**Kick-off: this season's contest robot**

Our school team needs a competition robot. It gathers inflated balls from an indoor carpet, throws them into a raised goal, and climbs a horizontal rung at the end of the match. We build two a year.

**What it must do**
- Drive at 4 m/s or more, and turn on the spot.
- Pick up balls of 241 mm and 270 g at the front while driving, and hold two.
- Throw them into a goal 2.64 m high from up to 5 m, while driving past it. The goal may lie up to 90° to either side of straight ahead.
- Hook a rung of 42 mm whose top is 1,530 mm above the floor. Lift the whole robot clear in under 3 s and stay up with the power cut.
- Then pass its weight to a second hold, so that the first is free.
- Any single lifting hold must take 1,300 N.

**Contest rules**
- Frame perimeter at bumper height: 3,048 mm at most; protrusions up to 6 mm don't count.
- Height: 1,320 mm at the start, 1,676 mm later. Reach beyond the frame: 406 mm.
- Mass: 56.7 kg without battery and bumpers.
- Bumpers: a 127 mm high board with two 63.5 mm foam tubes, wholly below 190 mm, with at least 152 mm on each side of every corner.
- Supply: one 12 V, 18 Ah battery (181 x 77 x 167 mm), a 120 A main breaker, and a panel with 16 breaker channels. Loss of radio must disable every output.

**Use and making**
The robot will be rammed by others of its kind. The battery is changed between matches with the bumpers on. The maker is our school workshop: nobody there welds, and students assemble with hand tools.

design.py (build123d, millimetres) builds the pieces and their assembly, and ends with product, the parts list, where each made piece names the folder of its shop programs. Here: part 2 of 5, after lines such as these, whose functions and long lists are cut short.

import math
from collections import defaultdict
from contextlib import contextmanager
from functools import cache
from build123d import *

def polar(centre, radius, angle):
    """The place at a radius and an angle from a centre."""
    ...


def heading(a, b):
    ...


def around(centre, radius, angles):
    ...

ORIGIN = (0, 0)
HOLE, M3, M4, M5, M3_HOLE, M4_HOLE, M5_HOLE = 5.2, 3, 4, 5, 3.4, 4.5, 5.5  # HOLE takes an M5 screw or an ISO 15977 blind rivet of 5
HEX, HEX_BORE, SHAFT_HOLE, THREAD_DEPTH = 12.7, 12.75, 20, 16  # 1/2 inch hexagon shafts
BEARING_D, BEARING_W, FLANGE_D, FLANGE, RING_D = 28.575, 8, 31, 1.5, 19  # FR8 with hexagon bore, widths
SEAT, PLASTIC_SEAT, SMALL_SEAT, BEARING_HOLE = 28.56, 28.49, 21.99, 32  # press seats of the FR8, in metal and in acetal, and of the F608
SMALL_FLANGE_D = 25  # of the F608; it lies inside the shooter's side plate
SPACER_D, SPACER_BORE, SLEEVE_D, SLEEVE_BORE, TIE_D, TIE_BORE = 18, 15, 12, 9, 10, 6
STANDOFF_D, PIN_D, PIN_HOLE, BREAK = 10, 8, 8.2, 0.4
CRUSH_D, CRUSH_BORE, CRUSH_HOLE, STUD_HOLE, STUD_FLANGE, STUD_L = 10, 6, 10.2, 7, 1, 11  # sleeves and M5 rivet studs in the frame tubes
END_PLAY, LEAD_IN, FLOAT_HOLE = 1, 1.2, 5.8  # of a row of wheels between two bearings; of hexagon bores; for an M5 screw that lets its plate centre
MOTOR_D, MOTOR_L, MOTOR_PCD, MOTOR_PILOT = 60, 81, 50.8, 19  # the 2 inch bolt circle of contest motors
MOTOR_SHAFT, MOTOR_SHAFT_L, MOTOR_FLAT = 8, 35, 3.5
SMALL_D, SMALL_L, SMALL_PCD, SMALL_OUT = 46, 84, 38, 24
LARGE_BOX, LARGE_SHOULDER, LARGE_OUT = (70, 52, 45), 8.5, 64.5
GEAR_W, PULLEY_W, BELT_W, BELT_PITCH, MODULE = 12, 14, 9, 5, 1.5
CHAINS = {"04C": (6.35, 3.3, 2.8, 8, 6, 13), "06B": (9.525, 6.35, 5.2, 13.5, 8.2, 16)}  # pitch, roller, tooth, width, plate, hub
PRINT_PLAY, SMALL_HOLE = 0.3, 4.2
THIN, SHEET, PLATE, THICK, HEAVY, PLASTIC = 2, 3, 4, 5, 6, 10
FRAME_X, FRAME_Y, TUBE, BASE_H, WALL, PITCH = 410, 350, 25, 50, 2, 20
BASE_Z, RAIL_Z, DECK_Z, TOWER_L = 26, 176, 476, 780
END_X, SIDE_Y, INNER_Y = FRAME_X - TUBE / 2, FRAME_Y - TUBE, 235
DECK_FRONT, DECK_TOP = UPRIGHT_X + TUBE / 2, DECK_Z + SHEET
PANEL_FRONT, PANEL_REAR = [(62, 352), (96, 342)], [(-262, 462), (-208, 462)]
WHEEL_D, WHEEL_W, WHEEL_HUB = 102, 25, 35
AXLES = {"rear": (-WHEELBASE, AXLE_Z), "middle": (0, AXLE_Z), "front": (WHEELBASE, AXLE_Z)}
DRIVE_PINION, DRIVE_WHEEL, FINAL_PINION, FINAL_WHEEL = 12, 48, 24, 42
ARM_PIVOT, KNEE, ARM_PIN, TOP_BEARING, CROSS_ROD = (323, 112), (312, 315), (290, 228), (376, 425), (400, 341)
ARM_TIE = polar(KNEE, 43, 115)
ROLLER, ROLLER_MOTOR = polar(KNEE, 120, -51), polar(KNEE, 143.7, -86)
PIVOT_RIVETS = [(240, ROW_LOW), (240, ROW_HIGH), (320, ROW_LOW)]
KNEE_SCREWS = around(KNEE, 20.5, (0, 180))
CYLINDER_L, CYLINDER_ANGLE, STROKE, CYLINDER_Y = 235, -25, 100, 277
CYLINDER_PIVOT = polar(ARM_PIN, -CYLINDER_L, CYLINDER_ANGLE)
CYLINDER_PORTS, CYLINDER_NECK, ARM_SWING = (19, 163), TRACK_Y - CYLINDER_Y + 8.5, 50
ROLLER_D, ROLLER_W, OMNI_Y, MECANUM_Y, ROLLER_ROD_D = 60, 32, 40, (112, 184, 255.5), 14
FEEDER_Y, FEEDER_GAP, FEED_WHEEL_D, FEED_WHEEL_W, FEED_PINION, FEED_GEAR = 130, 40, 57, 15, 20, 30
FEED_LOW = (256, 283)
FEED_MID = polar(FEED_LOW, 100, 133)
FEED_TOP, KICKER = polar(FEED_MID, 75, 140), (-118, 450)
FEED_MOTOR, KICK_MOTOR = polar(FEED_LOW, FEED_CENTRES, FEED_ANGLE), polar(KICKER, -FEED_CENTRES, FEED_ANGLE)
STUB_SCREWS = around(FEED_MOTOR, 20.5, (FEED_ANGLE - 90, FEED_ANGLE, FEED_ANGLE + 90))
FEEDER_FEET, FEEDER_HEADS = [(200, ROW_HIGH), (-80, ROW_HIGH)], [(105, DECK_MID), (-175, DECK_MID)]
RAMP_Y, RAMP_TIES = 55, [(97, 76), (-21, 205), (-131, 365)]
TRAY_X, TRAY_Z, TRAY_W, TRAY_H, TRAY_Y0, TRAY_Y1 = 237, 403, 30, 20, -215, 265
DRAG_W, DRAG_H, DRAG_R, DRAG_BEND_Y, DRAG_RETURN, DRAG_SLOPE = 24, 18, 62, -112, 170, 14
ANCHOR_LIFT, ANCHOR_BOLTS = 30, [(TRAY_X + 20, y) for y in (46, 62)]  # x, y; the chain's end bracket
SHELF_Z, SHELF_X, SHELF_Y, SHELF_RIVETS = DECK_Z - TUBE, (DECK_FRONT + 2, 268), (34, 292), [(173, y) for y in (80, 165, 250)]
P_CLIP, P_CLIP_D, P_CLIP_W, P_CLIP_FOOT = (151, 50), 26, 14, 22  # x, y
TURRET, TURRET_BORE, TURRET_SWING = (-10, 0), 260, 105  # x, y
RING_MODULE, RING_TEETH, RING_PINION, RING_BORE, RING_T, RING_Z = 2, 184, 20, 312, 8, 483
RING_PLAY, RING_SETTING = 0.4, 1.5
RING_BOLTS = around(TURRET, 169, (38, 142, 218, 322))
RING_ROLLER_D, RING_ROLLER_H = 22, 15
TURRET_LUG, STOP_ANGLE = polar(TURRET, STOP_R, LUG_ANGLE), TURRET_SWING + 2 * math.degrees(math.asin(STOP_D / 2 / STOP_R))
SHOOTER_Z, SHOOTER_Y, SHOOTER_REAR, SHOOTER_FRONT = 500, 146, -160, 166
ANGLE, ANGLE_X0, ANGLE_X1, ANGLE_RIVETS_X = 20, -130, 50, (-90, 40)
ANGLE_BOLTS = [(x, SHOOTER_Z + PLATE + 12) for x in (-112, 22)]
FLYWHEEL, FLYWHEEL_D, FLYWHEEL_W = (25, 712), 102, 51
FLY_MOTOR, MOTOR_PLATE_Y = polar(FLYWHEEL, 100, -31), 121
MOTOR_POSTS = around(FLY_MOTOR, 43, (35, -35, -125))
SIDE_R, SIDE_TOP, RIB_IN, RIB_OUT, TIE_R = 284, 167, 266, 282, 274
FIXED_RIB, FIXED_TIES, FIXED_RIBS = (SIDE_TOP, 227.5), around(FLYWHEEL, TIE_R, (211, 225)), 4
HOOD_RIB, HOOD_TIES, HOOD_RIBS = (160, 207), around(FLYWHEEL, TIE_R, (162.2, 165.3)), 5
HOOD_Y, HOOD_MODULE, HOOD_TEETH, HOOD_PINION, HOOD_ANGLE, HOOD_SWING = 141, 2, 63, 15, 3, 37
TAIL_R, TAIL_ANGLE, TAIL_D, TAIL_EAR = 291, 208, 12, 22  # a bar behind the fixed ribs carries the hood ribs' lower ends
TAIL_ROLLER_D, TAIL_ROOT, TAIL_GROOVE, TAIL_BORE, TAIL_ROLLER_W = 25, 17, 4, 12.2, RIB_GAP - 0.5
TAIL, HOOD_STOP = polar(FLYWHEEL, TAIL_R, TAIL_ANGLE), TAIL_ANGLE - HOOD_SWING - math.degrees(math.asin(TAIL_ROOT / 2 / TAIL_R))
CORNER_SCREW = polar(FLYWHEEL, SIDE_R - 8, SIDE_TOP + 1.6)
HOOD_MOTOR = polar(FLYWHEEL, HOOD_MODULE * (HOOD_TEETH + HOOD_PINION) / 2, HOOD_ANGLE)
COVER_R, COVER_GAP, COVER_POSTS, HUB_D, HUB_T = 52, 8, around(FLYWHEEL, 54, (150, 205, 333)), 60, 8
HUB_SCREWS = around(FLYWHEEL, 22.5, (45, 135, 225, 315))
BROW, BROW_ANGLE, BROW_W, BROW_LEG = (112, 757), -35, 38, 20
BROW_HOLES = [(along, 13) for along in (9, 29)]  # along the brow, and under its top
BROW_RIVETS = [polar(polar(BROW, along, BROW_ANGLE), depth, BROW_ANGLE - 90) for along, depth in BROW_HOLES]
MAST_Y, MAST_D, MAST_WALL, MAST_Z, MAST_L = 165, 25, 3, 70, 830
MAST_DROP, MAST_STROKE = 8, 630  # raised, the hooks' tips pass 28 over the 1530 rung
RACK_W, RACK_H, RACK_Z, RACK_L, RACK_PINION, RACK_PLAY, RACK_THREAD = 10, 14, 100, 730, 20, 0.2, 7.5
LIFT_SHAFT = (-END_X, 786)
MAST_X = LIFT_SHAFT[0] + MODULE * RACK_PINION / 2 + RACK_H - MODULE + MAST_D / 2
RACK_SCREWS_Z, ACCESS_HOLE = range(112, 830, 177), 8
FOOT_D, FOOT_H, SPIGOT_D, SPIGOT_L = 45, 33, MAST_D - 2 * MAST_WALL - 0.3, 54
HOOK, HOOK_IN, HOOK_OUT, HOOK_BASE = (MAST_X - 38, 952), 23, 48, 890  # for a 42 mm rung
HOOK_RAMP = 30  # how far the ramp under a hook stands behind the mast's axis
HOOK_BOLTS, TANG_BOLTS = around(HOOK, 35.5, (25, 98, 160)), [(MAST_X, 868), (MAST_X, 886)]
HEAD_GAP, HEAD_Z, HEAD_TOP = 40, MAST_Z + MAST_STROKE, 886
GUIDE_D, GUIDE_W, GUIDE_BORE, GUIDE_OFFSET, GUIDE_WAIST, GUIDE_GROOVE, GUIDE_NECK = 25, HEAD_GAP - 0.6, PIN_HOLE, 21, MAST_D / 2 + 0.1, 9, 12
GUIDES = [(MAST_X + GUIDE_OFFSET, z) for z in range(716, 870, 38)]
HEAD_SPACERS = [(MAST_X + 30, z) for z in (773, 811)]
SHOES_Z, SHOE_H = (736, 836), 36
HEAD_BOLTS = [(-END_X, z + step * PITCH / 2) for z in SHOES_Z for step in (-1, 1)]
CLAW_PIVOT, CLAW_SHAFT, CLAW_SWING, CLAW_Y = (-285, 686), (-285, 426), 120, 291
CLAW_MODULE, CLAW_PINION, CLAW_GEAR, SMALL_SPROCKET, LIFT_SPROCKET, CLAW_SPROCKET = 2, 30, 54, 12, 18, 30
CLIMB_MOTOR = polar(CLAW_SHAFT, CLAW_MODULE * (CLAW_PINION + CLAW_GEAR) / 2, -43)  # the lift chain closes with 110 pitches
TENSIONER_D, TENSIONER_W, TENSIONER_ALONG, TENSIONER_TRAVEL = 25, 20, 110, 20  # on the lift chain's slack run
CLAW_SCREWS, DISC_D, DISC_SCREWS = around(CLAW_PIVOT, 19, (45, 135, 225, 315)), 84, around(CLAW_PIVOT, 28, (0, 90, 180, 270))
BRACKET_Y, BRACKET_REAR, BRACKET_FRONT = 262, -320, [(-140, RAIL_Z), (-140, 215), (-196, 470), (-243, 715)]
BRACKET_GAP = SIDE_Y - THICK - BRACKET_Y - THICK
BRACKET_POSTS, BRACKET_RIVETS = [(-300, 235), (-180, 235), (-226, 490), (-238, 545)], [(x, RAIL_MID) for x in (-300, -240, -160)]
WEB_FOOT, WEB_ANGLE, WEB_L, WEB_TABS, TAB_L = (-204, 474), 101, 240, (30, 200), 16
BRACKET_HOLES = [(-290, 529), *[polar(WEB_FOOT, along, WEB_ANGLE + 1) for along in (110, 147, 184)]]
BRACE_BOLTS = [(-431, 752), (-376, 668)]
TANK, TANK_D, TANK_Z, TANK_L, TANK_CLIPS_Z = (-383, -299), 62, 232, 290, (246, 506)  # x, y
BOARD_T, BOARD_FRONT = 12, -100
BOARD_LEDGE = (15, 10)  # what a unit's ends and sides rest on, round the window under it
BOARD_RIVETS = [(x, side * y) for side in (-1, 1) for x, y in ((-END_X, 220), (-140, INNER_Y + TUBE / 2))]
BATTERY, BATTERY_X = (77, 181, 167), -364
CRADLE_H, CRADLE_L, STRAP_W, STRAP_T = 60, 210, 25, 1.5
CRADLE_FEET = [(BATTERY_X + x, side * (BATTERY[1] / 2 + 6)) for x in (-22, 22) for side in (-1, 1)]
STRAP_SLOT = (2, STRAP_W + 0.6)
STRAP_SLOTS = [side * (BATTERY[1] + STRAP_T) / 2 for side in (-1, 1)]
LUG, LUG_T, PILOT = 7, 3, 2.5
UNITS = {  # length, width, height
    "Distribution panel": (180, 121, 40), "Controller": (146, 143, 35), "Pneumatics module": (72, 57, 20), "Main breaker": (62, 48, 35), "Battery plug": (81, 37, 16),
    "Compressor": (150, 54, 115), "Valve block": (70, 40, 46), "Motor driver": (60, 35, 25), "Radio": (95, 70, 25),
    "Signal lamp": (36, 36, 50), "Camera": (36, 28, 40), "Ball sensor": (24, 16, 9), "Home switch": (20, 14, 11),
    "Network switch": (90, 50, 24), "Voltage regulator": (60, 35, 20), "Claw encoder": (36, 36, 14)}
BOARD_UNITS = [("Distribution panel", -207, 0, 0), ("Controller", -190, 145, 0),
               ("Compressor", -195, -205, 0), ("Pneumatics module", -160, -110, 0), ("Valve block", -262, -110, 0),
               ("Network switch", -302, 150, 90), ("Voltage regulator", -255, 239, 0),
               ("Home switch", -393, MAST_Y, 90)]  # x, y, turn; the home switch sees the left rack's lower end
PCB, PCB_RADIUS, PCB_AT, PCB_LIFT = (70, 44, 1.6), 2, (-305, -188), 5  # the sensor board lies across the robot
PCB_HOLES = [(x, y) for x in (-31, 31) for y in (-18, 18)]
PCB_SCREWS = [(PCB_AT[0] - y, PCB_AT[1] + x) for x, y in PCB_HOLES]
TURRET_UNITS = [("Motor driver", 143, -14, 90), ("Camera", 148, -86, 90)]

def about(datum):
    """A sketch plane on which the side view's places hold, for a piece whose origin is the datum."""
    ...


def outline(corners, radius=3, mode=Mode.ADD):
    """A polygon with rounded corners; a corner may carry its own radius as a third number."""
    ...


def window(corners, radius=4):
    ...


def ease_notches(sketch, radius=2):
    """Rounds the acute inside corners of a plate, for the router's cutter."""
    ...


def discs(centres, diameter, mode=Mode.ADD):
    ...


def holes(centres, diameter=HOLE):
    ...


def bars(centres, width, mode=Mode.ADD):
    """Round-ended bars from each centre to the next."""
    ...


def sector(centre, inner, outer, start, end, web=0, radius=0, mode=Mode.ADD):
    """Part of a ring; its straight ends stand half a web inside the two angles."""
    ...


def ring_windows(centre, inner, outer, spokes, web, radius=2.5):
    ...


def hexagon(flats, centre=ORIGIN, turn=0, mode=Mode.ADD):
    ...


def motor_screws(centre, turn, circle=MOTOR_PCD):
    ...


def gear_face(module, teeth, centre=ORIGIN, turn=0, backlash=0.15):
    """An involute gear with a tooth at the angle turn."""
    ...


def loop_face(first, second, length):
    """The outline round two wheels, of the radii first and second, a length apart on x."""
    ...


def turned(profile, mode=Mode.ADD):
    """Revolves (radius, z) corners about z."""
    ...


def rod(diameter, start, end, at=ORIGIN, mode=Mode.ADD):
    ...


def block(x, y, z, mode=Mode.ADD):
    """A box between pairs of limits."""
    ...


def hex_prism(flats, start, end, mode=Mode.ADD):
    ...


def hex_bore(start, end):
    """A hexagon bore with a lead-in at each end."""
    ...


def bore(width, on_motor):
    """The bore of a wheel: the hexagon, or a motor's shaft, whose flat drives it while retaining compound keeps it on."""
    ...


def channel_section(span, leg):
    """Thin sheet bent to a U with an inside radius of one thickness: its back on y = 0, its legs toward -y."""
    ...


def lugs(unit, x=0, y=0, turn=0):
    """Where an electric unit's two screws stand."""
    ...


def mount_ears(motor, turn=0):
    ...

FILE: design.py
@cache
def make_arm_plate():
    with BuildPart() as plate:
        with BuildSketch(about(ARM_PIVOT)):
            discs([ARM_PIVOT], 34)
            discs([ROLLER_MOTOR], 66)
            discs([KNEE], 56)
            discs([ARM_PIN], 28)
            bars([ARM_PIVOT, ROLLER_MOTOR], 30)
            bars([(316, 180), (301, 230), KNEE], 36)
            bars([KNEE, ARM_TIE], 20)
            holes([KNEE], PLASTIC_SEAT)
            holes([ARM_PIVOT, ARM_PIN], PIN_HOLE)
            holes([ROLLER_MOTOR], MOTOR_PILOT + 0.3)
            holes([ARM_TIE, *motor_screws(ROLLER_MOTOR, 0)])
            holes(KNEE_SCREWS, M5)
        extrude(amount=PLASTIC)
    return plate.part


@cache
def make_pivot_bracket():
    with BuildPart() as bracket:
        with BuildSketch(about(ARM_PIVOT)):
            outline([(229, 29), (332, 29), (328, 80, 20), (340, 112, 12), (326, 130, 12), (305, 120, 12), (270, 78, 20), (229, 73)], 6)
            window([(297, 82), (315, 70), (314, 100)], 3.5)
            holes([AXLES["front"]], 26)
            holes([ARM_PIVOT, *PIVOT_RIVETS])
        extrude(amount=PLASTIC)
    return bracket.part


# ---------------------------------------------------------------- feeder

@cache
def make_feeder_plate():
    low, middle, top = RAMP_TIES
    shafts, ears = [FEED_LOW, FEED_MID, FEED_TOP, KICKER], mount_ears(FEED_MOTOR) + mount_ears(KICK_MOTOR, 180)
    with BuildPart() as plate:
        with BuildSketch(about(FEED_LOW)) as shape:
            discs(shafts, 48)
            discs([FEED_MOTOR], 66)
            bars([FEEDER_FEET[0], low, FEED_MID, middle, top, FEEDER_FEET[1]], 22)
            bars([FEED_LOW, FEED_MID, FEED_TOP, KICKER, top], 28)
            bars([middle, FEED_TOP, FEEDER_HEADS[0]], 24)
            bars([KICKER, FEEDER_HEADS[1]], 22)
            discs([CYLINDER_PIVOT], 30)
            bars([ears[0], FEED_MOTOR, ears[1]], 22)
            bars([top, ears[2], ears[3]], 22)
            outline([KICKER, top, ears[2], ears[3]], 0)
            outline([(TRAY_X - 16, TRAY_Z), (TRAY_X - 16, 335), (TRAY_X + 16, 335), (TRAY_X + 16, TRAY_Z)])
            ease_notches(shape)
            holes([*shafts, FEED_MOTOR], PLASTIC_SEAT)
            holes([*RAMP_TIES, *FEEDER_FEET, *FEEDER_HEADS, *ears, CYLINDER_PIVOT])
            holes(STUB_SCREWS, M5)
            holes([at for sensor in BALL_SENSORS for at in lugs("Ball sensor", *sensor)], PILOT)
        extrude(amount=PLASTIC)
        with Locations((TRAY_X - FEED_LOW[0], TRAY_Z - FEED_LOW[1], PLASTIC / 2)):
            Cylinder(M4 / 2, 2 * THREAD_DEPTH, rotation=(90, 0, 0), mode=Mode.SUBTRACT)
    return plate.part


BALL_SENSORS = [(*polar(RAMP_TIES[0], 130, heading(RAMP_TIES[0], FEED_MID)), heading(RAMP_TIES[0], FEED_MID)),
                (*polar(KICKER, 130, heading(KICKER, FEED_TOP)), heading(KICKER, FEED_TOP))]


@cache
def make_feeder_mount():
    with BuildPart() as mount:
        with BuildSketch(about(FEED_MOTOR)) as shape:
            discs([FEED_MOTOR], 64)
            discs([FEED_LOW], 48)
            for ear in mount_ears(FEED_MOTOR):
                bars([FEED_MOTOR, ear], 20)
            ease_notches(shape)
            holes([FEED_MOTOR], PLASTIC_SEAT)
            holes([FEED_LOW], SHAFT_HOLE + 2)
            holes(mount_ears(FEED_MOTOR))
            holes(motor_screws(FEED_MOTOR, 0, SMALL_PCD), M4_HOLE)
        extrude(amount=PLASTIC)
    return mount.part


@cache
def make_ramp_rib():
    """Keeps a 241 ball against one feeder shaft after the other. Its nose lifts the ball off the cross tube, so that it rolls on or back and can't rest."""
    with BuildPart() as rib:
        with BuildSketch(about(RAMP_TIES[0])):
            outline([(383, 28), (383, 97), (328, 81, 120), (252, 45, 100), (160, 49, 100), (-40, 250, 200), (-112, 345, 110), (-118, 400),
                     (-146, 400), (-146, 322, 100), (122, 28, 30)], 4)
            window([(268, 39), (328, 68, 70), (372, 72, 4), (372, 39)], 3.2)
            holes(RAMP_TIES)
        extrude(amount=PLASTIC)
    return rib.part


@cache
def make_chain_tray():
    with BuildPart() as tray:
        block((TRAY_Y0, TRAY_Y1), (-TRAY_W / 2, TRAY_W / 2), (0, TRAY_H))
        block((TRAY_Y0, TRAY_Y1), (WALL - TRAY_W / 2, TRAY_W / 2 - WALL), (WALL, TRAY_H), Mode.SUBTRACT)
        for side in (-1, 1):
            rod(M4_HOLE, 0, WALL, (side * (FEEDER_Y + PLASTIC / 2), 0), Mode.SUBTRACT)
    return tray.part


@cache
def make_loop_shelf():
    """Keeps the turret's service loop off the feeder's belts, and carries the cable chain's upper end."""
    with BuildPart() as shelf:
        with BuildSketch(about(SHELF_RIVETS[0])):
            outline([(SHELF_X[end], SHELF_Y[side]) for end, side in ((0, 0), (1, 0), (1, 1), (0, 1))], 8)
            holes(SHELF_RIVETS + ANCHOR_BOLTS)
        extrude(amount=PLATE)
    return shelf.part


@cache
def make_chain_clip():
    """Snaps over the tray from above, and keeps the chain's fixed run in it."""
    x, y, leg, barb = TRAY_W / 2, TRAY_H / 2 + PRINT_PLAY, 2.5, 0.8
    half = [(x + leg, y + SHEET, 2), (x + leg, -y - 4), (x + barb, -y - 4), (x - barb, -y - 1), (x - barb, -y), (x + 0.1, -y), (x + 0.1, y)]
    with BuildPart() as clip:
        with BuildSketch():
            outline(half + [(-x, *rest) for x, *rest in half[::-1]], 0)
        extrude(amount=12)
    return clip.part


# ---------------------------------------------------------------- turret and shooter

@cache
def make_turret_ring():
    with BuildPart() as ring:
        with BuildSketch(about(TURRET)):
            add(gear_face(RING_MODULE, RING_TEETH, TURRET, backlash=RING_PLAY))
            holes([TURRET], RING_BORE)
            holes(RING_BOLTS, M5)
        extrude(amount=RING_T)
    return ring.part


@cache
def make_motor_shim():
    with BuildPart() as shim:
        with BuildSketch():
            Circle(SMALL_D / 2 + 4)
            holes([ORIGIN], SHAFT_HOLE)
            holes(motor_screws(ORIGIN, 0, SMALL_PCD), M4_HOLE)
        extrude(amount=HEAVY)
    return shim.part


ANGLE_RIVETS = [(x, side * (SHOOTER_Y - ANGLE / 2 - 1)) for x in ANGLE_RIVETS_X for side in (-1, 1)]


@cache
def make_shooter_base():
    with BuildPart() as base:
        with BuildSketch(about(TURRET)):
            outline([(SHOOTER_REAR, -SHOOTER_Y), (SHOOTER_FRONT, -SHOOTER_Y), (SHOOTER_FRONT, SHOOTER_Y), (SHOOTER_REAR, SHOOTER_Y)], 8)
            holes([TURRET], TURRET_BORE)
            for side in (-1, 1):
                window([(62, side * 134), (126, side * 134), (126, side * 115), (86, side * 115)], 4)
            holes([*RING_BOLTS, *ANGLE_RIVETS, TURRET_LUG, (P_CLIP[0], P_CLIP[1] + P_CLIP_FOOT)])
            holes([at for unit in TURRET_UNITS for at in lugs(*unit)], M3_HOLE)
        extrude(amount=PLATE)
    return base.part


@cache
def make_shooter_angle(side):
    """Its heel lies along x; the foot points away from the given side."""
    with BuildPart() as angle:
        block((ANGLE_X0, ANGLE_X1), (0, -side * ANGLE), (0, WALL))
        block((ANGLE_X0, ANGLE_X1), (0, -side * WALL), (0, ANGLE))
        for x in ANGLE_RIVETS_X:
            rod(HOLE, 0, WALL, (x, -side * (ANGLE / 2 + 1)), Mode.SUBTRACT)
        with Locations(*[(x, 0, z - SHOOTER_Z - PLATE) for x, z in ANGLE_BOLTS]):
            Cylinder(HOLE / 2, 2 * WALL, rotation=(90, 0, 0), mode=Mode.SUBTRACT)
    return angle.part


@cache
def make_shooter_side():
    bottom = 180 + math.degrees(math.asin((FLYWHEEL[1] - SHOOTER_Z) / SIDE_R))
    with BuildPart() as side:
        with BuildSketch(about(FLYWHEEL)):
            sector(FLYWHEEL, 30, SIDE_R, SIDE_TOP, bottom)
            outline([(*polar(FLYWHEEL, SIDE_R, bottom), 0), (SHOOTER_FRONT + 2, SHOOTER_Z, 8), (134, 612, 0), (162, 670, 0),
                     (*polar(BROW, BROW_W, BROW_ANGLE), 5), (*BROW, 5), (60, 750), (-20, 757, 10), (-38, 722, 0)], 0)
            discs([FLY_MOTOR], 104)
            for inner, outer in ((183, 207), (214, 238), (245, 272)):
                ring_windows(FLYWHEEL, inner, outer, (169.5, 181, 196, 211, 224), 12)
            ring_windows(FLYWHEEL, 112, 150, (171, 181, 194, 207, 223, 258, 291), 10)
            ring_windows(FLYWHEEL, 68, 102, (171, 187, 204, 223, 258, 296), 9)
            ring_windows(FLY_MOTOR, 32, 40, (-24, 26), 0, 3)
            window([(-126, 529), (-88, 568), (-48, 540), (-98, 538)], 3)
            window([(54, 511), (112, 511), (112, 538)], 3)
            window([(122, 513), (154, 513), (146, 545), (122, 545)], 3)
            window([(84, 563), (124, 572), (122, 602), (98, 602)], 3)
            window([(72, 742), (98, 746), (86, 730)], 2)
            window([(84, 702), (88, 688), (124, 694), (120, 702)], 3)
            window([(72, 662), (86, 676), (86, 646), (76, 638)], 3)
            holes([(-51, 527), (1, 527), (-21, 513), (104, 625), (127, 626)], SMALL_HOLE)
            discs(FIXED_TIES, 17)
            holes([FLYWHEEL], BEARING_HOLE)
            holes([FLY_MOTOR], SMALL_SEAT)
            holes([HOOD_MOTOR], SHAFT_HOLE)
            holes([*FIXED_TIES, *ANGLE_BOLTS, *BROW_RIVETS])
            holes(MOTOR_POSTS, FLOAT_HOLE)  # the motor's shaft centres its plate in the outer bearing
            holes([*COVER_POSTS, CORNER_SCREW], M4)
        extrude(amount=PLATE)
    return side.part


@cache
def make_shooter_motor_plate():
    with BuildPart() as plate:
        with BuildSketch(about(FLY_MOTOR)):
            discs([FLY_MOTOR], 104)
            discs([HOOD_MOTOR], SMALL_D + 6)
            for span in ((-22, 22), (-112, -48), (158, 222)):
                ring_windows(FLY_MOTOR, 34, 44, span, 0, 3)
            holes([FLY_MOTOR], MOTOR_PILOT + 0.3)
            holes([HOOD_MOTOR], SHAFT_HOLE)
            holes([*MOTOR_POSTS, *motor_screws(FLY_MOTOR, 59)])
            holes(motor_screws(HOOD_MOTOR, 20, SMALL_PCD), M4_HOLE)
        extrude(amount=PLATE)
    return plate.part


@cache
def make_shaft_cover():
    with BuildPart() as cover:
        with BuildSketch(about(FLYWHEEL)):
            discs([FLYWHEEL], 2 * COVER_R)
            discs(COVER_POSTS, 18)
            ring_windows(FLYWHEEL, 31, 44, range(-10, 351, 60), 8, 3)
            holes([FLYWHEEL], SHAFT_HOLE + 2)
            holes(COVER_POSTS, M4_HOLE)
            holes(HUB_SCREWS, M4)
        extrude(amount=PLATE)
    return cover.part


@cache
def make_bearing_hub():
    with BuildPart() as hub:
        with BuildSketch(about(FLYWHEEL)):
            discs([FLYWHEEL], HUB_D)
            holes([FLYWHEEL], PLASTIC_SEAT)
            holes(HUB_SCREWS, M4_HOLE)
        extrude(amount=HUB_T)
    return hub.part


def tail_ear(hole):
    bars([polar(FLYWHEEL, TIE_R + 1, TAIL_ANGLE - 4), TAIL], 14)
    discs([TAIL], TAIL_EAR)
    holes([TAIL], hole)


@cache
def make_hood_sector():
    tooth = 360 / HOOD_TEETH
    with BuildPart() as hood:
        with BuildSketch(about(FLYWHEEL)):
            add(gear_face(HOOD_MODULE, HOOD_TEETH, FLYWHEEL, HOOD_ANGLE, 0.3))
            sector(FLYWHEEL, 10, 80, HOOD_ANGLE - 2.5 * tooth, HOOD_ANGLE + 8.5 * tooth, mode=Mode.INTERSECT)
            discs([FLYWHEEL], 56)
            sector(FLYWHEEL, 20, RIB_OUT, *HOOD_RIB)
            for inner, outer in ((112, 146), (186, 218), (228, 262)):
                ring_windows(FLYWHEEL, inner, outer, (164, 177, 191, 205), 11)
            ring_windows(FLYWHEEL, 58, 102, (165, 185, 203), 9)
            tail_ear(HOLE)
            holes([FLYWHEEL], SEAT)
            holes(HOOD_TIES)
        extrude(amount=SHEET)
    return hood.part


@cache
def make_hood_rib():
    with BuildPart() as rib:
        with BuildSketch(about(FLYWHEEL)):
            sector(FLYWHEEL, RIB_IN, RIB_OUT, *HOOD_RIB, radius=2)
            tail_ear(TAIL_BORE)
            holes(HOOD_TIES)
        extrude(amount=SHEET)
    return rib.part


@cache
def make_fixed_rib():
    with BuildPart() as rib:
        with BuildSketch(about(FLYWHEEL)):
            sector(FLYWHEEL, RIB_IN, RIB_OUT, *FIXED_RIB)
            sector(FLYWHEEL, TIE_R, TAIL_R + 6, FIXED_RIB[0], HOOD_STOP)  # the hood's stop
            holes(FIXED_TIES)
        extrude(amount=SHEET)
    return rib.part


@cache
def make_tail_roller():
    """Spaces the hood's ribs on the tail bar; its groove backs and guides a fixed rib."""
    half, groove, r = TAIL_ROLLER_W / 2, TAIL_GROOVE / 2, TAIL_ROLLER_D / 2
    with BuildPart() as roller:
        turned([(TAIL_BORE / 2, -half), (r, -half), (r, -groove), (TAIL_ROOT / 2, -groove), (TAIL_ROOT / 2, groove), (r, groove), (r, half), (TAIL_BORE / 2, half)])
    return roller.part


CAP_SPAN, CAP_LEG, CAP_IN, CAP_OUT, CAP_CLEAR = 2 * (HOOD_Y + SHEET + THIN), 35, 240, 288, (100, 350)
CAP_HOLES = [(math.dist(FLYWHEEL, tie) * math.cos(a := math.radians(heading(FLYWHEEL, tie) - HOOD_RIB[0])), 2 * THIN + TIE_R * math.sin(a)) for tie in HOOD_TIES]


@cache
def make_hood_cap():
    """x runs outward from the flywheel, z = 0 is the cap's top; the ball leaves through the round bite."""
    with BuildPart() as cap:
        with BuildSketch(Plane.YZ.offset(CAP_IN)):
            channel_section(CAP_SPAN, CAP_LEG)
        extrude(amount=CAP_OUT - CAP_IN)
        rod(CAP_CLEAR[1], -THIN, 0, (CAP_CLEAR[0], 0), Mode.SUBTRACT)
        with Locations(*[(x, 0, -depth) for x, depth in CAP_HOLES]):
            Cylinder(M5_HOLE / 2, CAP_SPAN, rotation=(90, 0, 0), mode=Mode.SUBTRACT)
    return cap.part


@cache
def make_brow():
    """The cross tie over the flywheel motors; z = 0 is its top."""
    with BuildPart() as brow:
        with BuildSketch(Plane.YZ):
            channel_section(2 * SHOOTER_Y, BROW_LEG)
        extrude(amount=BROW_W)
        with Locations(*[(x, 0, -depth) for x, depth in BROW_HOLES]):
            Cylinder(HOLE / 2, 2 * SHOOTER_Y, rotation=(90, 0, 0), mode=Mode.SUBTRACT)
        rod(HOLE, -THIN, 0, (BROW_W / 2, 0), Mode.SUBTRACT)
    return brow.part


# ---------------------------------------------------------------- climber

@cache
def make_mast():
    with BuildPart() as mast:
        rod(MAST_D, 0, MAST_L)
        rod(MAST_D - 2 * MAST_WALL, 0, MAST_L, mode=Mode.SUBTRACT)
        with Locations(*[(0, 0, z - MAST_Z) for z in RACK_SCREWS_Z]):
            Cylinder(M4_HOLE / 2, MAST_D + 2, rotation=(0, 90, 0), mode=Mode.SUBTRACT)
        with Locations(*[(0, 0, z - MAST_Z) for _, z in TANG_BOLTS]):
            Cylinder(HOLE / 2, MAST_D + 2, rotation=(90, 0, 0), mode=Mode.SUBTRACT)
    return mast.part


RACK_PITCH = math.pi * MODULE
RACK_GAPS = int(RACK_L / RACK_PITCH) - 1


@cache
def make_rack():
    """Its back lies on z = 0, its length along x."""
    flank = math.tan(math.radians(20))
    top, root = RACK_PITCH / 4 + RACK_PLAY / 2 + MODULE * flank, RACK_PITCH / 4 + RACK_PLAY / 2 - 1.25 * MODULE * flank
    teeth = [(k * RACK_PITCH + x, z) for k in range(RACK_GAPS, 0, -1) for x, z in (
        (top, RACK_H), (root, RACK_H - 2.25 * MODULE), (-root, RACK_H - 2.25 * MODULE), (-top, RACK_H))]
    with BuildPart() as rack:
        with BuildSketch(Plane.XZ):
            outline([(0, 0), (RACK_L, 0), (RACK_L, RACK_H), *teeth, (0, RACK_H)], 0)
        extrude(amount=RACK_W / 2, both=True)
        for z in RACK_SCREWS_Z:
            rod(M4, 0, RACK_THREAD, (z - RACK_Z, 0), Mode.SUBTRACT)
    return rack.part


@cache
def make_mast_foot():
    """Ends the stroke under the guide head."""
    spigot = SPIGOT_D / 2
    with BuildPart() as foot:
        turned([(0, -FOOT_H), (FOOT_D / 2 - 1, -FOOT_H), (FOOT_D / 2, 1 - FOOT_H), (FOOT_D / 2, 0), (spigot, 0), (spigot, SPIGOT_L - 1), (spigot - 1, SPIGOT_L), (0, SPIGOT_L)])
        with Locations((0, 0, RACK_SCREWS_Z[0] - MAST_Z)):
            Cylinder(M4_HOLE / 2, MAST_D, rotation=(0, 90, 0), mode=Mode.SUBTRACT)
    return foot.part


def hook_outline(inset):
    x, z = HOOK
    sector(HOOK, HOOK_IN + inset, HOOK_OUT - inset, 0, 180)
    outline([(x - HOOK_OUT + inset, z), (x - HOOK_OUT + inset, z - 24 + inset, 4), (x - HOOK_IN - 9, z - 24 + inset, 4), (x - HOOK_IN - inset, z)], 0)


@cache
def make_hook_cheek():
    x, z, top = *HOOK, MAST_Z + MAST_L
    with BuildPart() as cheek:
        with BuildSketch(about(HOOK)):
            hook_outline(0)
            outline([(x + HOOK_IN, z), (x + HOOK_IN, 928, 15), (MAST_X - 35, 902, 6), (MAST_X - 29, HOOK_BASE, 3), (MAST_X - 14, HOOK_BASE), (MAST_X - 14, top),
                     (MAST_X + 14, top), (MAST_X + 14, HOOK_BASE), (MAST_X + 25, HOOK_BASE, 3), (MAST_X + 31, 902, 6), (x + HOOK_OUT, 928, 15), (x + HOOK_OUT, z)], 0)
            holes(HOOK_BOLTS)
        extrude(amount=PLASTIC)
    return cheek.part

@cache
def make_hook_core():
    """Its tang stands in the mast; its tail lies on the mast's back, and leads a rung from the rack up over the cheeks' flare."""
    (x, z), tang, inset = HOOK, 9, 2
    wall, crest, low, slot = MAST_X - MAST_D / 2 - 0.2, MAST_X - MAST_D / 2 - RACK_H, RACK_Z + RACK_L + 2, MAST_Z + MAST_L + 2
    with BuildPart() as core:
        with BuildSketch(about(HOOK)):
            hook_outline(inset)
            outline([(x + HOOK_IN + inset, z), (x + HOOK_IN + inset, 926, 15), (MAST_X - 33, 902, 6), (MAST_X - HOOK_RAMP, HOOK_BASE), (crest, 864), (crest, low, 2), (wall, low, 1),
                     (wall, slot, 1.5), (MAST_X - tang, slot, 1.5), (MAST_X - tang, 858, 3), (MAST_X + tang, 858, 3),
                     (MAST_X + tang, 915, 10), (x + HOOK_OUT - inset, 928, 10), (x + HOOK_OUT - inset, z)], 0)
            holes(HOOK_BOLTS + TANG_BOLTS)
        extrude(amount=THICK)
    return core.part


@cache
def make_tang_filler():
    """Fills the mast beside the hook's tang, so that the bolts clamp through solid material; z = 0 is the mast's top."""
    top, length = MAST_Z + MAST_L, 42
    with BuildPart() as filler:
        rod(SPIGOT_D, -length, -0.5)
        block((-MAST_D, MAST_D), (-MAST_D, THICK / 2), (-length, 0), Mode.SUBTRACT)
        with Locations(*[(0, 0, z - top) for _, z in TANG_BOLTS]):
            Cylinder(M5_HOLE / 2, MAST_D, rotation=(90, 0, 0), mode=Mode.SUBTRACT)
    return filler.part


@cache
def make_head_plate():
    front = GUIDES[0][0]
    with BuildPart() as plate:
        with BuildSketch(about(LIFT_SHAFT)):
            outline([(front + 6, HEAD_Z, 0), (front + 6, 730, 0), (front, HEAD_TOP - 3, 0), (-428, HEAD_TOP, 10), (-456, 864, 10), (-456, 792, 20), (-410, HEAD_Z)], 5)
            discs(GUIDES, 30)
            bars([(front + 3, GUIDES[0][1]), (front + 3, GUIDES[-1][1])], 16)
            discs(HEAD_SPACERS, 15)
            for z in range(722, 860, 38):
                window([(-382, z), (-356, z), (-356, z + 26)] if abs(z + 13 - LIFT_SHAFT[1]) > 30 else [(-374, z + 4), (-356, z), (-356, z + 26)], 3)
            window([(-446, 859), (-390, 859), (-390, 876), (-425, 876)], 3)
            window([(-446, 849), (-446, 796), (-422, 752), (-422, 815), (-410, 815), (-410, 849)], 4)
            holes([LIFT_SHAFT], SEAT)
            holes([*GUIDES, *HEAD_SPACERS, *HEAD_BOLTS])
        extrude(amount=SHEET)
    return plate.part


@cache
def make_guide_roller():
    """Waisted to the mast, with a groove for the rack screws' heads."""
    half, reach, groove = GUIDE_W / 2, GUIDE_WAIST, GUIDE_GROOVE / 2
    with BuildPart() as roller:
        with BuildSketch(Plane.XZ):
            outline([(GUIDE_BORE / 2, -half), (GUIDE_D / 2, -half), (GUIDE_D / 2, half), (GUIDE_BORE / 2, half)], 0)
            holes([(GUIDE_OFFSET, 0)], 2 * reach)
            window([(GUIDE_NECK / 2, -groove), (GUIDE_D, -groove), (GUIDE_D, groove), (GUIDE_NECK / 2, groove)], 0)
        revolve(axis=Axis.Z)
    return roller.part


@cache
def make_guide_shoe(top):
    """Guides the mast's back, and the rack between its cheeks; the mast's axis is z. On the top shoe the hook's cheeks end the stroke."""
    with BuildPart() as shoe:
        with BuildSketch():
            outline([(-49, -HEAD_GAP / 2), (-4, -HEAD_GAP / 2), (-4, HEAD_GAP / 2), (-49, HEAD_GAP / 2)], 1.5)
            holes([ORIGIN], MAST_D + 0.5)
            Rectangle(MAST_D + 2 * RACK_H + 2, RACK_W + 0.6, mode=Mode.SUBTRACT)
        extrude(amount=SHOE_H / 2, both=True)
        if top:
            with BuildSketch(Plane.XY.offset(SHOE_H / 2)):
                outline([(-35, -HEAD_GAP / 2), (-7, -HEAD_GAP / 2), (-7, HEAD_GAP / 2), (-35, HEAD_GAP / 2)], 1.5)
                holes([ORIGIN], MAST_D + 0.5)
                Rectangle(2 * HOOK_RAMP + 2, RACK_W + 0.6, mode=Mode.SUBTRACT)
            extrude(amount=HOOK_BASE - MAST_DROP - SHOES_Z[1] - SHOE_H / 2)
        with Locations(*[(-END_X - MAST_X, 0, step * PITCH / 2) for step in (-1, 1)]):
            Cylinder(M5_HOLE / 2, HEAD_GAP, rotation=(90, 0, 0), mode=Mode.SUBTRACT)
    return shoe.part


def bracket_features():
    """What the two plates of a side bracket share."""
    window([(-292, 636), (-262, 636), (-248, 565), (-250, 505), (-292, 570)], 4)
    window([(-300, 478), (-272, 478), (-300, 530)], 4)
    window([(-282, 255), (-200, 255), (-172, 275), (-183, 325), (-258, 325), (-258, 378), (-302, 398), (-302, 275)], 8)  # behind the side panel
    window([(-256, 410), (-202, 410), (-211, 450), (-256, 450)], 8)
    holes([CLAW_SHAFT], SEAT)
    holes(BRACKET_POSTS)
    with Locations(*[polar(WEB_FOOT, along, WEB_ANGLE) for along in WEB_TABS]):
        Rectangle(TAB_L + 0.3, PLATE + 0.3, rotation=WEB_ANGLE, mode=Mode.SUBTRACT)


@cache
def make_bracket_outer():
    with BuildPart() as plate:
        with BuildSketch(about(CLAW_PIVOT)):
            outline([(BRACKET_REAR, RAIL_Z), *BRACKET_FRONT[:3], (-240, 727, 12), (BRACKET_REAR, 727, 35)], 5)
            bracket_features()
            holes([CLAW_PIVOT], BEARING_HOLE)
            holes([CLIMB_MOTOR], SEAT)
            holes(BRACKET_RIVETS + PANEL_REAR)
            holes(DISC_SCREWS, M5)
            holes(BRACKET_HOLES, SMALL_HOLE)
        extrude(amount=THICK)
    return plate.part


def sprocket_radius(size, teeth):
    return CHAINS[size][0] / 2 / math.sin(math.pi / teeth)


def tensioner(push=0):
    """Where the tensioner stands when it has pushed the lift chain's rear run in so far."""
    small, large = (sprocket_radius("06B", teeth) for teeth in (SMALL_SPROCKET, LIFT_SPROCKET))
    way = heading(CLIMB_MOTOR, LIFT_SHAFT) + math.degrees(math.asin((large - small) / math.dist(CLIMB_MOTOR, LIFT_SHAFT)))
    return polar(polar(CLIMB_MOTOR, TENSIONER_ALONG, way), small + (CHAINS["06B"][4] + TENSIONER_D) / 2 + 0.1 - push, way + 90)


@cache
def make_bracket_inner():
    with BuildPart() as plate:
        with BuildSketch(about(CLAW_PIVOT)):
            outline([(BRACKET_REAR, 215), *BRACKET_FRONT[1:3], (-240, 727, 12), (-292, 735, 30), (-376, 808, 20), (-386, 836), (-409, 836), (-412, 812, 8), (-441, 816, 8),
                     (-441, 742, 8), (-410, 736, 8), (-386, 736), (-365, 690), (-388, 668, 8), (-376, 654, 8), (BRACKET_REAR, 640, 10)], 5)
            bracket_features()
            window([(-376, 764), (-322, 718), (-330, 668), (-350, 690)], 4)
            holes([CLAW_PIVOT, LIFT_SHAFT], SEAT)
            holes([CLIMB_MOTOR], SHAFT_HOLE)
            holes([*motor_screws(CLIMB_MOTOR, 90), *HEAD_BOLTS[1:3], *BRACE_BOLTS, (-431, 806)])
            bars([tensioner(-2), tensioner(TENSIONER_TRAVEL)], HOLE, Mode.SUBTRACT)
            holes(lugs("Claw encoder", *CLAW_PIVOT), M3_HOLE)
        extrude(amount=THICK)
    return plate.part


@cache
def make_bracket_web():
    half = BRACKET_GAP / 2
    with BuildPart() as web:
        with BuildSketch():
            outline([(0, -half), (WEB_L, -half), (WEB_L, half), (0, half)], 2)
            with Locations(*[(along, 0) for along in WEB_TABS]):
                Rectangle(TAB_L, BRACKET_GAP + 2 * THICK)
            window([(8, -17), (58, -17), (58, 17), (8, 17)], 4)
            window([(76, -19.5), (WEB_L + 10, -19.5), (WEB_L + 10, 19.5), (76, 19.5)], 4)
        extrude(amount=PLATE)
    return web.part


@cache
def make_bearing_disc():
    with BuildPart() as disc:
        with BuildSketch(about(CLAW_PIVOT)):
            discs([CLAW_PIVOT], DISC_D)
            holes([CLAW_PIVOT], SEAT)
            holes(DISC_SCREWS + around(CLAW_PIVOT, 26, (135, 315)))
        extrude(amount=THICK)
    return disc.part


@cache
def make_claw():
    """Swings back over the rung while the masts hold it at their lowest; the rung then sinks 8 behind its tip."""
    with BuildPart() as claw:
        with BuildSketch(about(CLAW_PIVOT)):
            discs([CLAW_PIVOT], 58)
            outline([(-292, 699, 0), (-472, 594), (-510, 600), (-521, 566), (-553, 556, 25), (-567, 517, 40), (-543, 477, 25), (-498, 468, 2),
                     (-590, 548, 22), (-474, 539), (-464, 570), (-278, 671, 0)], 3)
            hexagon(HEX + 0.2, CLAW_PIVOT, mode=Mode.SUBTRACT)
            holes(CLAW_SCREWS)
            holes([(-473, 582), (-523, 555), (-549, 537), (-550, 505), (-529, 483)], SMALL_HOLE)
        extrude(amount=HEAVY)
    return claw.part


@cache
def make_ear_brace():
    with BuildPart() as brace:
        with BuildSketch(about(BRACE_BOLTS[0])):
            bars(BRACE_BOLTS, 20)
            holes(BRACE_BOLTS)
        extrude(amount=BOARD_T)
    return brace.part


TANK_CLIP_H, TANK_WALL, TANK_EARS, TANK_SCREW, TANK_FOOT = 14, 3, 10, TANK_D / 2 + 8, (-END_X - TANK[0], -INNER_Y - TUBE - TANK[1])


@cache
def make_tank_clip():
    """A slit collar round the reservoir, with a foot on the tower post. A T-slot holds its bolt by the head, so that no screw points at the reservoir."""
    x, y = TANK_FOOT
    with BuildPart() as clip:
        with BuildSketch():
            Circle(TANK_D / 2 + 3)
            outline([(x - 10, y), (x - 10, 18), (x + 12, 18), (x + 12, y)], 1)
            with Locations((TANK_SCREW - 2, 0)):
                RectangleRounded(14, TANK_EARS, 1)
            holes([ORIGIN], TANK_D + 0.1)
            with Locations((TANK_SCREW, 0)):
                Rectangle(TANK_D / 2, 2, mode=Mode.SUBTRACT)
        extrude(amount=TANK_CLIP_H / 2, both=True)
        with Locations((TANK_SCREW, 0, 0)):
            Cylinder(M3_HOLE / 2, TANK_EARS, rotation=(90, 0, 0), mode=Mode.SUBTRACT)
        block((x - 4.15, x + 4.15), (y - TANK_WALL - 4, y - TANK_WALL), (-4.8, TANK_CLIP_H / 2), Mode.SUBTRACT)
        block((x - M5_HOLE / 2, x + M5_HOLE / 2), (y - TANK_WALL, y), (-M5_HOLE / 2, TANK_CLIP_H / 2), Mode.SUBTRACT)
    return clip.part


# ---------------------------------------------------------------- electrics

@cache
def make_electronics_board():
    wide, narrow = INNER_Y + TUBE, INNER_Y - SHEET - 3
    half = [(BOARD_FRONT, wide), (-305, wide), (-305, narrow), (-FRAME_X, narrow)]
    with BuildPart() as board:
        with BuildSketch(about((BOARD_FRONT, 0))):
            outline(half + [(x, -y) for x, y in half[::-1]], 4)
            holes(BOARD_RIVETS)
            for name, x, y, turn in BOARD_UNITS:
                if name not in ("Home switch", "Voltage regulator"):
                    with Locations((x, y)):
                        RectangleRounded(UNITS[name][0] - 2 * BOARD_LEDGE[0], UNITS[name][1] - 2 * BOARD_LEDGE[1], 8, rotation=turn, mode=Mode.SUBTRACT)
            holes([(MAST_X, side * MAST_Y) for side in (-1, 1)], FOOT_D + 3)
            for y in STRAP_SLOTS:
                bars([(BATTERY_X + end * STRAP_W / 2, y) for end in (-1, 1)], 7, Mode.SUBTRACT)
            holes([at for unit in BOARD_UNITS for at in lugs(*unit)] + CRADLE_FEET, PILOT)
            holes(PCB_SCREWS, 2)
        extrude(amount=BOARD_T)
    return board.part


@cache
def make_sensor_board():
    """Feeds the three sensors with 5 V, and shows the state of each on a lamp."""
    with BuildPart() as board:
        with BuildSketch():
            RectangleRounded(*PCB[:2], PCB_RADIUS)
            holes(PCB_HOLES, 3.2)
        extrude(amount=PCB[2])
    return board.part


@cache
def make_battery_cradle():
    """A U round the battery's broad faces; z = 0 is its underside, and it points down as bent."""
    span = BATTERY[0] + 4 * THIN
    with BuildPart() as cradle:
        with BuildSketch(Plane.YZ):
            channel_section(span, CRADLE_H)
        extrude(amount=CRADLE_L / 2, both=True)
        for x, y in CRADLE_FEET:
            rod(M4, -THIN, 0, (y, x - BATTERY_X), Mode.SUBTRACT)
        for y in STRAP_SLOTS:
            with Locations((y, 0, 0)):
                Box(*STRAP_SLOT, 2 * THIN, mode=Mode.SUBTRACT)
    return cradle.part


# ---------------------------------------------------------------- bought parts

@cache
def make_screw(diameter, length):
    """ISO 7380 button head."""
    r, head, high = diameter / 2, 0.95 * diameter, 0.55 * diameter
    with BuildPart() as screw:
        turned([(0, -length), (r - 0.6, -length), (r, 0.6 - length), (r, 0), (head, 0), (head, 0.15 * high), (0.9 * head, 0.4 * high), (0.4 * head, high), (0, high)])
        hex_prism(0.6 * diameter, 0.4 * high, high, Mode.SUBTRACT)
    return screw.part


@cache
def make_end_screw():
    with BuildPart() as screw:
        turned([(0, -10), (1.9, -10), (M5 / 2, -9.4), (M5 / 2, 0), (9, 0), (9, 1), (5, 1.6), (3, 3.2), (0, 3.2)])
        hex_prism(3, 1.2, 3.2, Mode.SUBTRACT)
    return screw.part


@cache
def make_hexagon_bolt(length):
    """ISO 4017 M5."""
    with BuildPart() as bolt:
        hex_prism(8, 0, 3.5)
        turned([(0, -length), (1.9, -length), (M5 / 2, 0.6 - length), (M5 / 2, 0), (0, 0)])
    return bolt.part


@cache
def make_rivet_stud():
    """As set in a tube's wall, whose face lies on z = 0."""
    shank, top = STUD_HOLE / 2 - 0.05, STUD_FLANGE + STUD_L
    with BuildPart() as stud:
        turned([(0, -9), (shank, -9), (shank, -WALL - 1.5), (4.7, -WALL - 1.5), (4.7, -WALL), (shank, -WALL), (shank, 0), (5, 0), (5, STUD_FLANGE),
                (M5 / 2, STUD_FLANGE), (M5 / 2, top - 0.6), (1.9, top), (0, top)])
    return stud.part


@cache
def make_tapping_screw(diameter, length):
    r, head = diameter / 2, 0.94 * diameter
    with BuildPart() as screw:
        turned([(0, -length), (0.2 * r, -length), (r, 0.8 * diameter - length), (r, 0), (head, 0), (head, 0.48 * diameter), (0.68 * head, 0.8 * diameter), (0, 0.8 * diameter)])
    return screw.part


@cache
def make_nut(diameter, flats, metal, high):
    """ISO 10511."""
    with BuildPart() as nut:
        hex_prism(flats, 0, metal)
        turned([(0, metal), (0.47 * flats, metal), (0.4 * flats, high), (0, high)])
        rod(diameter, 0, high, mode=Mode.SUBTRACT)
    return nut.part


@cache
def make_plain_nut(diameter, flats, high):
    """ISO 4032."""
    with BuildPart() as nut:
        hex_prism(flats, 0, high)
        rod(diameter, 0, high, mode=Mode.SUBTRACT)
    return nut.part


@cache
def make_tie_rod(length):
    with BuildPart() as bar:
        turned([(0, -length), (1.9, -length), (M5 / 2, 0.6 - length), (M5 / 2, 0), (0, 0)])
    return bar.part


@cache
def make_rivet(grip):
    """An ISO 15977 blind rivet of 5, as set; its hole may be 5.1 to 5.2."""
    shank = HOLE / 2 - 0.05
    with BuildPart() as rivet:
        turned([(0, -grip - 4), (2.5, -grip - 4), (3.6, -grip - 2), (3.6, -grip), (shank, -grip), (shank, 0), (5, 0), (5, 0.7), (2.5, 2), (1.5, 2), (1.5, 1), (0, 1)])
    return rivet.part


@cache
def make_board_spacer():
    with BuildPart() as spacer:
        rod(6, 0, PCB_LIFT)
        rod(3.2, 0, PCB_LIFT, mode=Mode.SUBTRACT)
    return spacer.part


@cache
def make_bearing_outer():
    """The flange's underside lies on z = 0."""
    with BuildPart() as ring:
        turned([(RING_D / 2, FLANGE - BEARING_W), (BEARING_D / 2 - 0.3, FLANGE - BEARING_W), (BEARING_D / 2, FLANGE - BEARING_W + 0.3), (BEARING_D / 2, 0),
                (FLANGE_D / 2, 0), (FLANGE_D / 2, FLANGE - 0.2), (RING_D / 2, FLANGE - 0.2)])
    return ring.part


@cache
def make_bearing_inner():
    with BuildPart() as ring:
        rod(RING_D - 0.1, FLANGE - BEARING_W, FLANGE)
        hex_bore(FLANGE - BEARING_W, FLANGE)
    return ring.part


@cache
def make_small_bearing(outer):
    face, play = (11, 0.05) if outer else (MOTOR_SHAFT / 2, 0)
    land, ridge = 5.75 + play, 6.25 + play
    with BuildPart() as ring:
        turned([(face, 0), (face, 7), (land, 7), (land, 6 + play), (ridge, 6 + play), (ridge, 1 - play), (land, 1 - play), (land, 0)])
        if outer:
            turned([(face, 0), (SMALL_FLANGE_D / 2, 0), (SMALL_FLANGE_D / 2, FLANGE), (face, FLANGE)])
    return ring.part


@cache
def make_gear(module, teeth):
    on_motor = teeth == DRIVE_PINION
    with BuildPart() as gear:
        with BuildSketch(Plane.XY.offset(1)):
            add(gear_face(module, teeth))
        extrude(amount=GEAR_W - 2)
        if module * teeth > 60:  # the large ones have a thin web
            for start in (1, GEAR_W - 4.5):
                rod(module * (teeth - 7), start, start + 3.5, mode=Mode.SUBTRACT)
        rod(12 if on_motor else SPACER_D, 0, GEAR_W)
        bore(GEAR_W, on_motor)
    return gear.part


def pulley_radius(teeth):
    return teeth * BELT_PITCH / 2 / math.pi - 0.57


@cache
def make_pulley(teeth, on_motor=False):
    r = pulley_radius(teeth)
    with BuildPart() as pulley:
        with BuildSketch(Plane.XY.offset(2)):
            Circle(r)
            holes(around(ORIGIN, r - 0.5, [360 * k / teeth for k in range(teeth)]), 3)
        extrude(amount=PULLEY_W - 4)
        rod(2 * r + 4, 1, 2)
        rod(2 * r + 4, PULLEY_W - 2, PULLEY_W - 1)
        rod(12 if on_motor else SPACER_D, 0, PULLEY_W)
        bore(PULLEY_W, on_motor)
    return pulley.part


@cache
def make_belt(first, second, length):  # teeth
    a, b = pulley_radius(first), pulley_radius(second)
    with BuildPart() as belt:
        with BuildSketch():
            add(loop_face(a + 1.7, b + 1.7, length))
            add(loop_face(a + 0.02, b + 0.02, length), mode=Mode.SUBTRACT)
        extrude(amount=BELT_W / 2, both=True)
    return belt.part


@cache
def make_sprocket(size, teeth):
    _, roller, tooth, _, _, width = CHAINS[size]
    r = sprocket_radius(size, teeth)
    with BuildPart() as sprocket:
        with BuildSketch(Plane.XY.offset((width - tooth) / 2)):
            Circle(r + roller / 4)
            holes(around(ORIGIN, r, [360 * k / teeth for k in range(teeth)]), roller + 0.2)
        extrude(amount=tooth)
        rod(SPACER_D, 0, width)
        if teeth == CLAW_SPROCKET:
            rod(52, 1, width)
            for at in CLAW_SCREWS:
                rod(M5, 1, width, (at[0] - CLAW_PIVOT[0], at[1] - CLAW_PIVOT[1]), Mode.SUBTRACT)
        bore(width, False)
    return sprocket.part


@cache
def make_chain(size, first, second, length):  # links
    _, roller, tooth, width, plate, _ = CHAINS[size]
    a, b = sprocket_radius(size, first), sprocket_radius(size, second)
    with BuildPart() as chain:
        extrude(loop_face(a + plate / 2, b + plate / 2, length), width / 2, both=True)
        extrude(loop_face(a - plate / 2, b - plate / 2, length), width / 2, both=True, mode=Mode.SUBTRACT)
        extrude(loop_face(a + roller / 4 + 0.02, b + roller / 4 + 0.02, length), tooth / 2 + 0.2, both=True, mode=Mode.SUBTRACT)
    return chain.part


def motor_can(top):
    """A brushless motor with its driver in the end cap, from z = top down."""
    r, end = MOTOR_D / 2, top - MOTOR_L
    turned([(0, end), (r - 5, end), (r - 2, end + 3), (r - 2, end + 20), (r, end + 22), (r, top - 26), (r - 1, top - 25), (r - 1, top - 22), (r, top - 21), (r, top), (0, top)])


@cache
def make_motor():
    with BuildPart() as motor:
        motor_can(0)
        rod(MOTOR_PILOT, 0, 1.5)
        rod(MOTOR_SHAFT + 0.1, -20, 1.5, mode=Mode.SUBTRACT)
        for at in motor_screws(ORIGIN, 0):
            rod(M5, -9, 0, at, Mode.SUBTRACT)
    return motor.part


@cache
def make_motor_shaft():
    r = (MOTOR_SHAFT - 0.03) / 2
    with BuildPart() as shaft:
        turned([(0, -20), (r, -20), (r, MOTOR_SHAFT_L - 0.5), (r - 0.5, MOTOR_SHAFT_L), (0, MOTOR_SHAFT_L)])
        block((MOTOR_FLAT, MOTOR_SHAFT), (-MOTOR_SHAFT, MOTOR_SHAFT), (3, MOTOR_SHAFT_L), Mode.SUBTRACT)
    return shaft.part


@cache
def make_small_gear_motor():
    with BuildPart() as motor:
        turned([(0, -SMALL_L), (16, -SMALL_L), (17.5, 2 - SMALL_L), (17.5, -40), (SMALL_D / 2, -40), (SMALL_D / 2, 0), (8.05, 0), (8.05, -12), (0, -12)])
        for at in motor_screws(ORIGIN, 0, SMALL_PCD):
            rod(M4, -10, 0, at, Mode.SUBTRACT)
    return motor.part


@cache
def make_large_gear_motor():
    with BuildPart() as motor:
        with BuildSketch():
            RectangleRounded(*LARGE_BOX[:2], 10)
        extrude(amount=-LARGE_BOX[2])
        motor_can(-LARGE_BOX[2])
        rod(16.1, -12, 0, mode=Mode.SUBTRACT)
        for at in motor_screws(ORIGIN, 0):
            rod(M5, -10, 0, at, Mode.SUBTRACT)
    return motor.part


@cache
def make_gear_motor_output(shoulder, length):
    with BuildPart() as shaft:
        rod(16, -12, shoulder)
        hex_prism(HEX, shoulder, length)
        rod(M5, length - THREAD_DEPTH, length, mode=Mode.SUBTRACT)
    return shaft.part


@cache
def make_drive_wheel(rollers=0):
    """With rollers it is an omni wheel, which lets the robot turn on the spot."""
    start = (WHEEL_HUB - WHEEL_W) / 2
    with BuildPart() as wheel:
        with BuildSketch(Plane.XY.offset(start)):
            Circle(WHEEL_D / 2)
            ring_windows(ORIGIN, 17, 40, range(0, 361, 60), 6, 3)
            for k in range(rollers):
                bars([polar(ORIGIN, WHEEL_D / 2 + depth, 360 * (k + 0.5) / rollers) for depth in (-6, 2)], 2, Mode.SUBTRACT)
        extrude(amount=WHEEL_W)
        rod(SPACER_D, 0, WHEEL_HUB)
        bore(WHEEL_HUB, False)
    return wheel.part


@cache
def make_flywheel():
    r = FLYWHEEL_D / 2
    with BuildPart() as wheel:
        turned([(0, 0), (14, 0), (14, 18), (r - 14, 18), (r - 14, 0), (r - 2, 0), (r, 2), (r, FLYWHEEL_W - 2), (r - 2, FLYWHEEL_W), (r - 14, FLYWHEEL_W),
                (r - 14, FLYWHEEL_W - 18), (14, FLYWHEEL_W - 18), (14, FLYWHEEL_W), (0, FLYWHEEL_W)])
        bore(FLYWHEEL_W, False)
    return wheel.part


@cache
def make_feed_wheel(diameter):
    with BuildPart() as wheel:
        with BuildSketch():
            Circle(diameter / 2)
            holes(around(ORIGIN, diameter / 4 + 4, range(0, 360, 60)), diameter / 2 - 18.5)
        extrude(amount=FEED_WHEEL_W)
        bore(FEED_WHEEL_W, False)
    return wheel.part


@cache
def make_roller_hub():
    """The black hub of an omni or angled-roller wheel: a core and two stars."""
    with BuildPart() as hub:
        rod(28, 0, ROLLER_W)
        with BuildSketch(Plane.XY, Plane.XY.offset(ROLLER_W - 2)):
            for angle in (30, 90, 150):
                bars(around(ORIGIN, 19, (angle, angle + 180)), 9)
        extrude(amount=2)
        bore(ROLLER_W, False)
    return hub.part


@cache
def make_rollers(slant):
    """Six barrel rollers on their cage: slanted by 45 degrees, or square to the axis in two rows."""
    r = 7.5
    with BuildPart() as barrel:
        with BuildSketch(Plane.XZ):
            outline([(0, -14), (5, -14, 1.5), (r + 0.6, 0, 30), (5, 14, 1.5), (0, 14)], 0)
        revolve(axis=Axis.Z)
    with BuildPart() as cage:
        rod(36, ROLLER_W / 2 - (2 if slant else 8), ROLLER_W / 2 + (2 if slant else 8))
        for k in range(6):
            row = 0 if slant else 6.2 * (-1) ** k
            add(Rot(0, 0, 60 * k) * Pos(ROLLER_D / 2 - r, 0, ROLLER_W / 2 + row) * Rot(slant or 90, 0, 0) * barrel.part)
        rod(28, 0, ROLLER_W, mode=Mode.SUBTRACT)
    return cage.part


@cache
def make_cylinder_barrel():
    """ISO 6432, bore 20: the rear eye lies at the origin, its pin along z, the rod along x."""
    with BuildPart() as barrel:
        with BuildSketch():
            outline([(11, 0), (11, 13.5), (27, 13.5), (27, 10.65), (155, 10.65), (155, 13.5), (171, 13.5), (171, 11), (191, 11), (191, 4.05), (28, 4.05), (28, 0)], 0)
        revolve(axis=Axis.X)
        with BuildSketch():
            bars([ORIGIN, (2, 0)], 22)
        extrude(amount=8, both=True)
        rod(PIN_D + 0.05, -8, 8, mode=Mode.SUBTRACT)
        for x in CYLINDER_PORTS:
            with Locations((x, -16, 0)):
                Cylinder(5, 12, rotation=(90, 0, 0))
    return barrel.part


@cache
def make_cylinder_rod():
    """The piston rod with its eye, drawn in."""
    with BuildPart() as piston:
        with BuildSketch():
            outline([(28, 0), (28, 4), (195, 4), (195, 7), (204, 7), (204, 6), (CYLINDER_L - 9, 6), (CYLINDER_L - 9, 0)], 0)
        revolve(axis=Axis.X)
        rod(24, -6, 6, (CYLINDER_L, 0))
        rod(PIN_D + 0.05, -6, 6, (CYLINDER_L, 0), Mode.SUBTRACT)
    return piston.part


@cache
def make_ring_roller():
    r, low = RING_ROLLER_D / 2, RING_Z - DECK_TOP - 0.15
    high = low + RING_T + 0.5
    with BuildPart() as roller:
        turned([(HOLE / 2, 0), (5, 0), (5, 1.5), (r + 3.5, 1.5), (r + 3.5, low), (r, low), (r, high), (r + 3.5, high), (r + 3.5, RING_ROLLER_H - 0.5),
                (5, RING_ROLLER_H - 0.5), (5, RING_ROLLER_H), (HOLE / 2, RING_ROLLER_H)])
    return roller.part


DRAG_BEND = (DRAG_BEND_Y, DRAG_H / 2 + DRAG_R)
DRAG_TOP = polar(DRAG_BEND, DRAG_R, 90 - DRAG_SLOPE)
DRAG_END = polar(DRAG_TOP, DRAG_RETURN, -DRAG_SLOPE)


@cache
def make_cable_chain():
    """x runs along the tray, y up from its floor. Both ends are fast; the service loop beyond it takes the turret's swing."""
    def run(height):
        outline([(DRAG_BEND_Y, (DRAG_H - height) / 2), (TRAY_Y1 - 10, (DRAG_H - height) / 2), (TRAY_Y1 - 10, (DRAG_H + height) / 2), (DRAG_BEND_Y, (DRAG_H + height) / 2)], 0)
        sector(DRAG_BEND, DRAG_R - height / 2, DRAG_R + height / 2, 90 - DRAG_SLOPE, 270)
        outline([polar(at, way * height / 2, 90 - DRAG_SLOPE) for at, way in ((DRAG_TOP, -1), (DRAG_END, -1), (DRAG_END, 1), (DRAG_TOP, 1))], 0)

    (_, first), (x, last) = ANCHOR_BOLTS
    aside, foot = x - TRAY_X, SHELF_Z + PLATE + ANCHOR_LIFT - TRAY_Z - WALL
    with BuildPart() as chain:
        with BuildSketch():
            run(DRAG_H)
        extrude(amount=DRAG_W / 2, both=True)
        with BuildSketch(Plane.XZ.offset(-foot)):  # the end bracket's foot
            outline([(first - 7, 0), (last + 7, 0), (last + 7, aside + 7), (first - 7, aside + 7)])
            holes([(first, aside), (last, aside)], M5_HOLE)
        extrude(amount=-SHEET)
        with BuildSketch():
            run(DRAG_H - 3)
        extrude(amount=DRAG_W / 2 - 2, both=True, mode=Mode.SUBTRACT)
        with BuildSketch():
            for angle in range(80, 250, 18):
                sector(DRAG_BEND, DRAG_R - DRAG_H, DRAG_R + DRAG_H, angle, angle + 10)
            with Locations(*[(x, DRAG_H) for x in range(-90, 240, 20)]):
                Rectangle(11, 8)
            with Locations(*[polar(DRAG_TOP, along, -DRAG_SLOPE) for along in range(18, DRAG_RETURN - 10, 20)]):
                Rectangle(11, 2 * DRAG_H, rotation=-DRAG_SLOPE)
        extrude(amount=DRAG_W / 2 - 3, both=True, mode=Mode.SUBTRACT)
        with Locations((FEEDER_Y + PLASTIC / 2, 0, 0)):
            Cylinder(M4_HOLE / 2, 4, rotation=(90, 0, 0), mode=Mode.SUBTRACT)
        with Locations((FEEDER_Y + PLASTIC / 2, DRAG_H, 0)):
            Box(14, 8, DRAG_W - 6, mode=Mode.SUBTRACT)
    return chain.part


@cache
def make_p_clip():
    with BuildPart() as clip:
        block((-P_CLIP_W / 2, P_CLIP_W / 2), (0, P_CLIP_FOOT + 7), (0, THIN))
        with Locations((0, 0, P_CLIP_D / 2 + 0.2)):
            Cylinder(P_CLIP_D / 2, P_CLIP_W, rotation=(0, 90, 0))
            Cylinder(P_CLIP_D / 2 - 1.5, P_CLIP_W, rotation=(0, 90, 0), mode=Mode.SUBTRACT)
        rod(HOLE, 0, THIN, (0, P_CLIP_FOOT), Mode.SUBTRACT)
    return clip.part
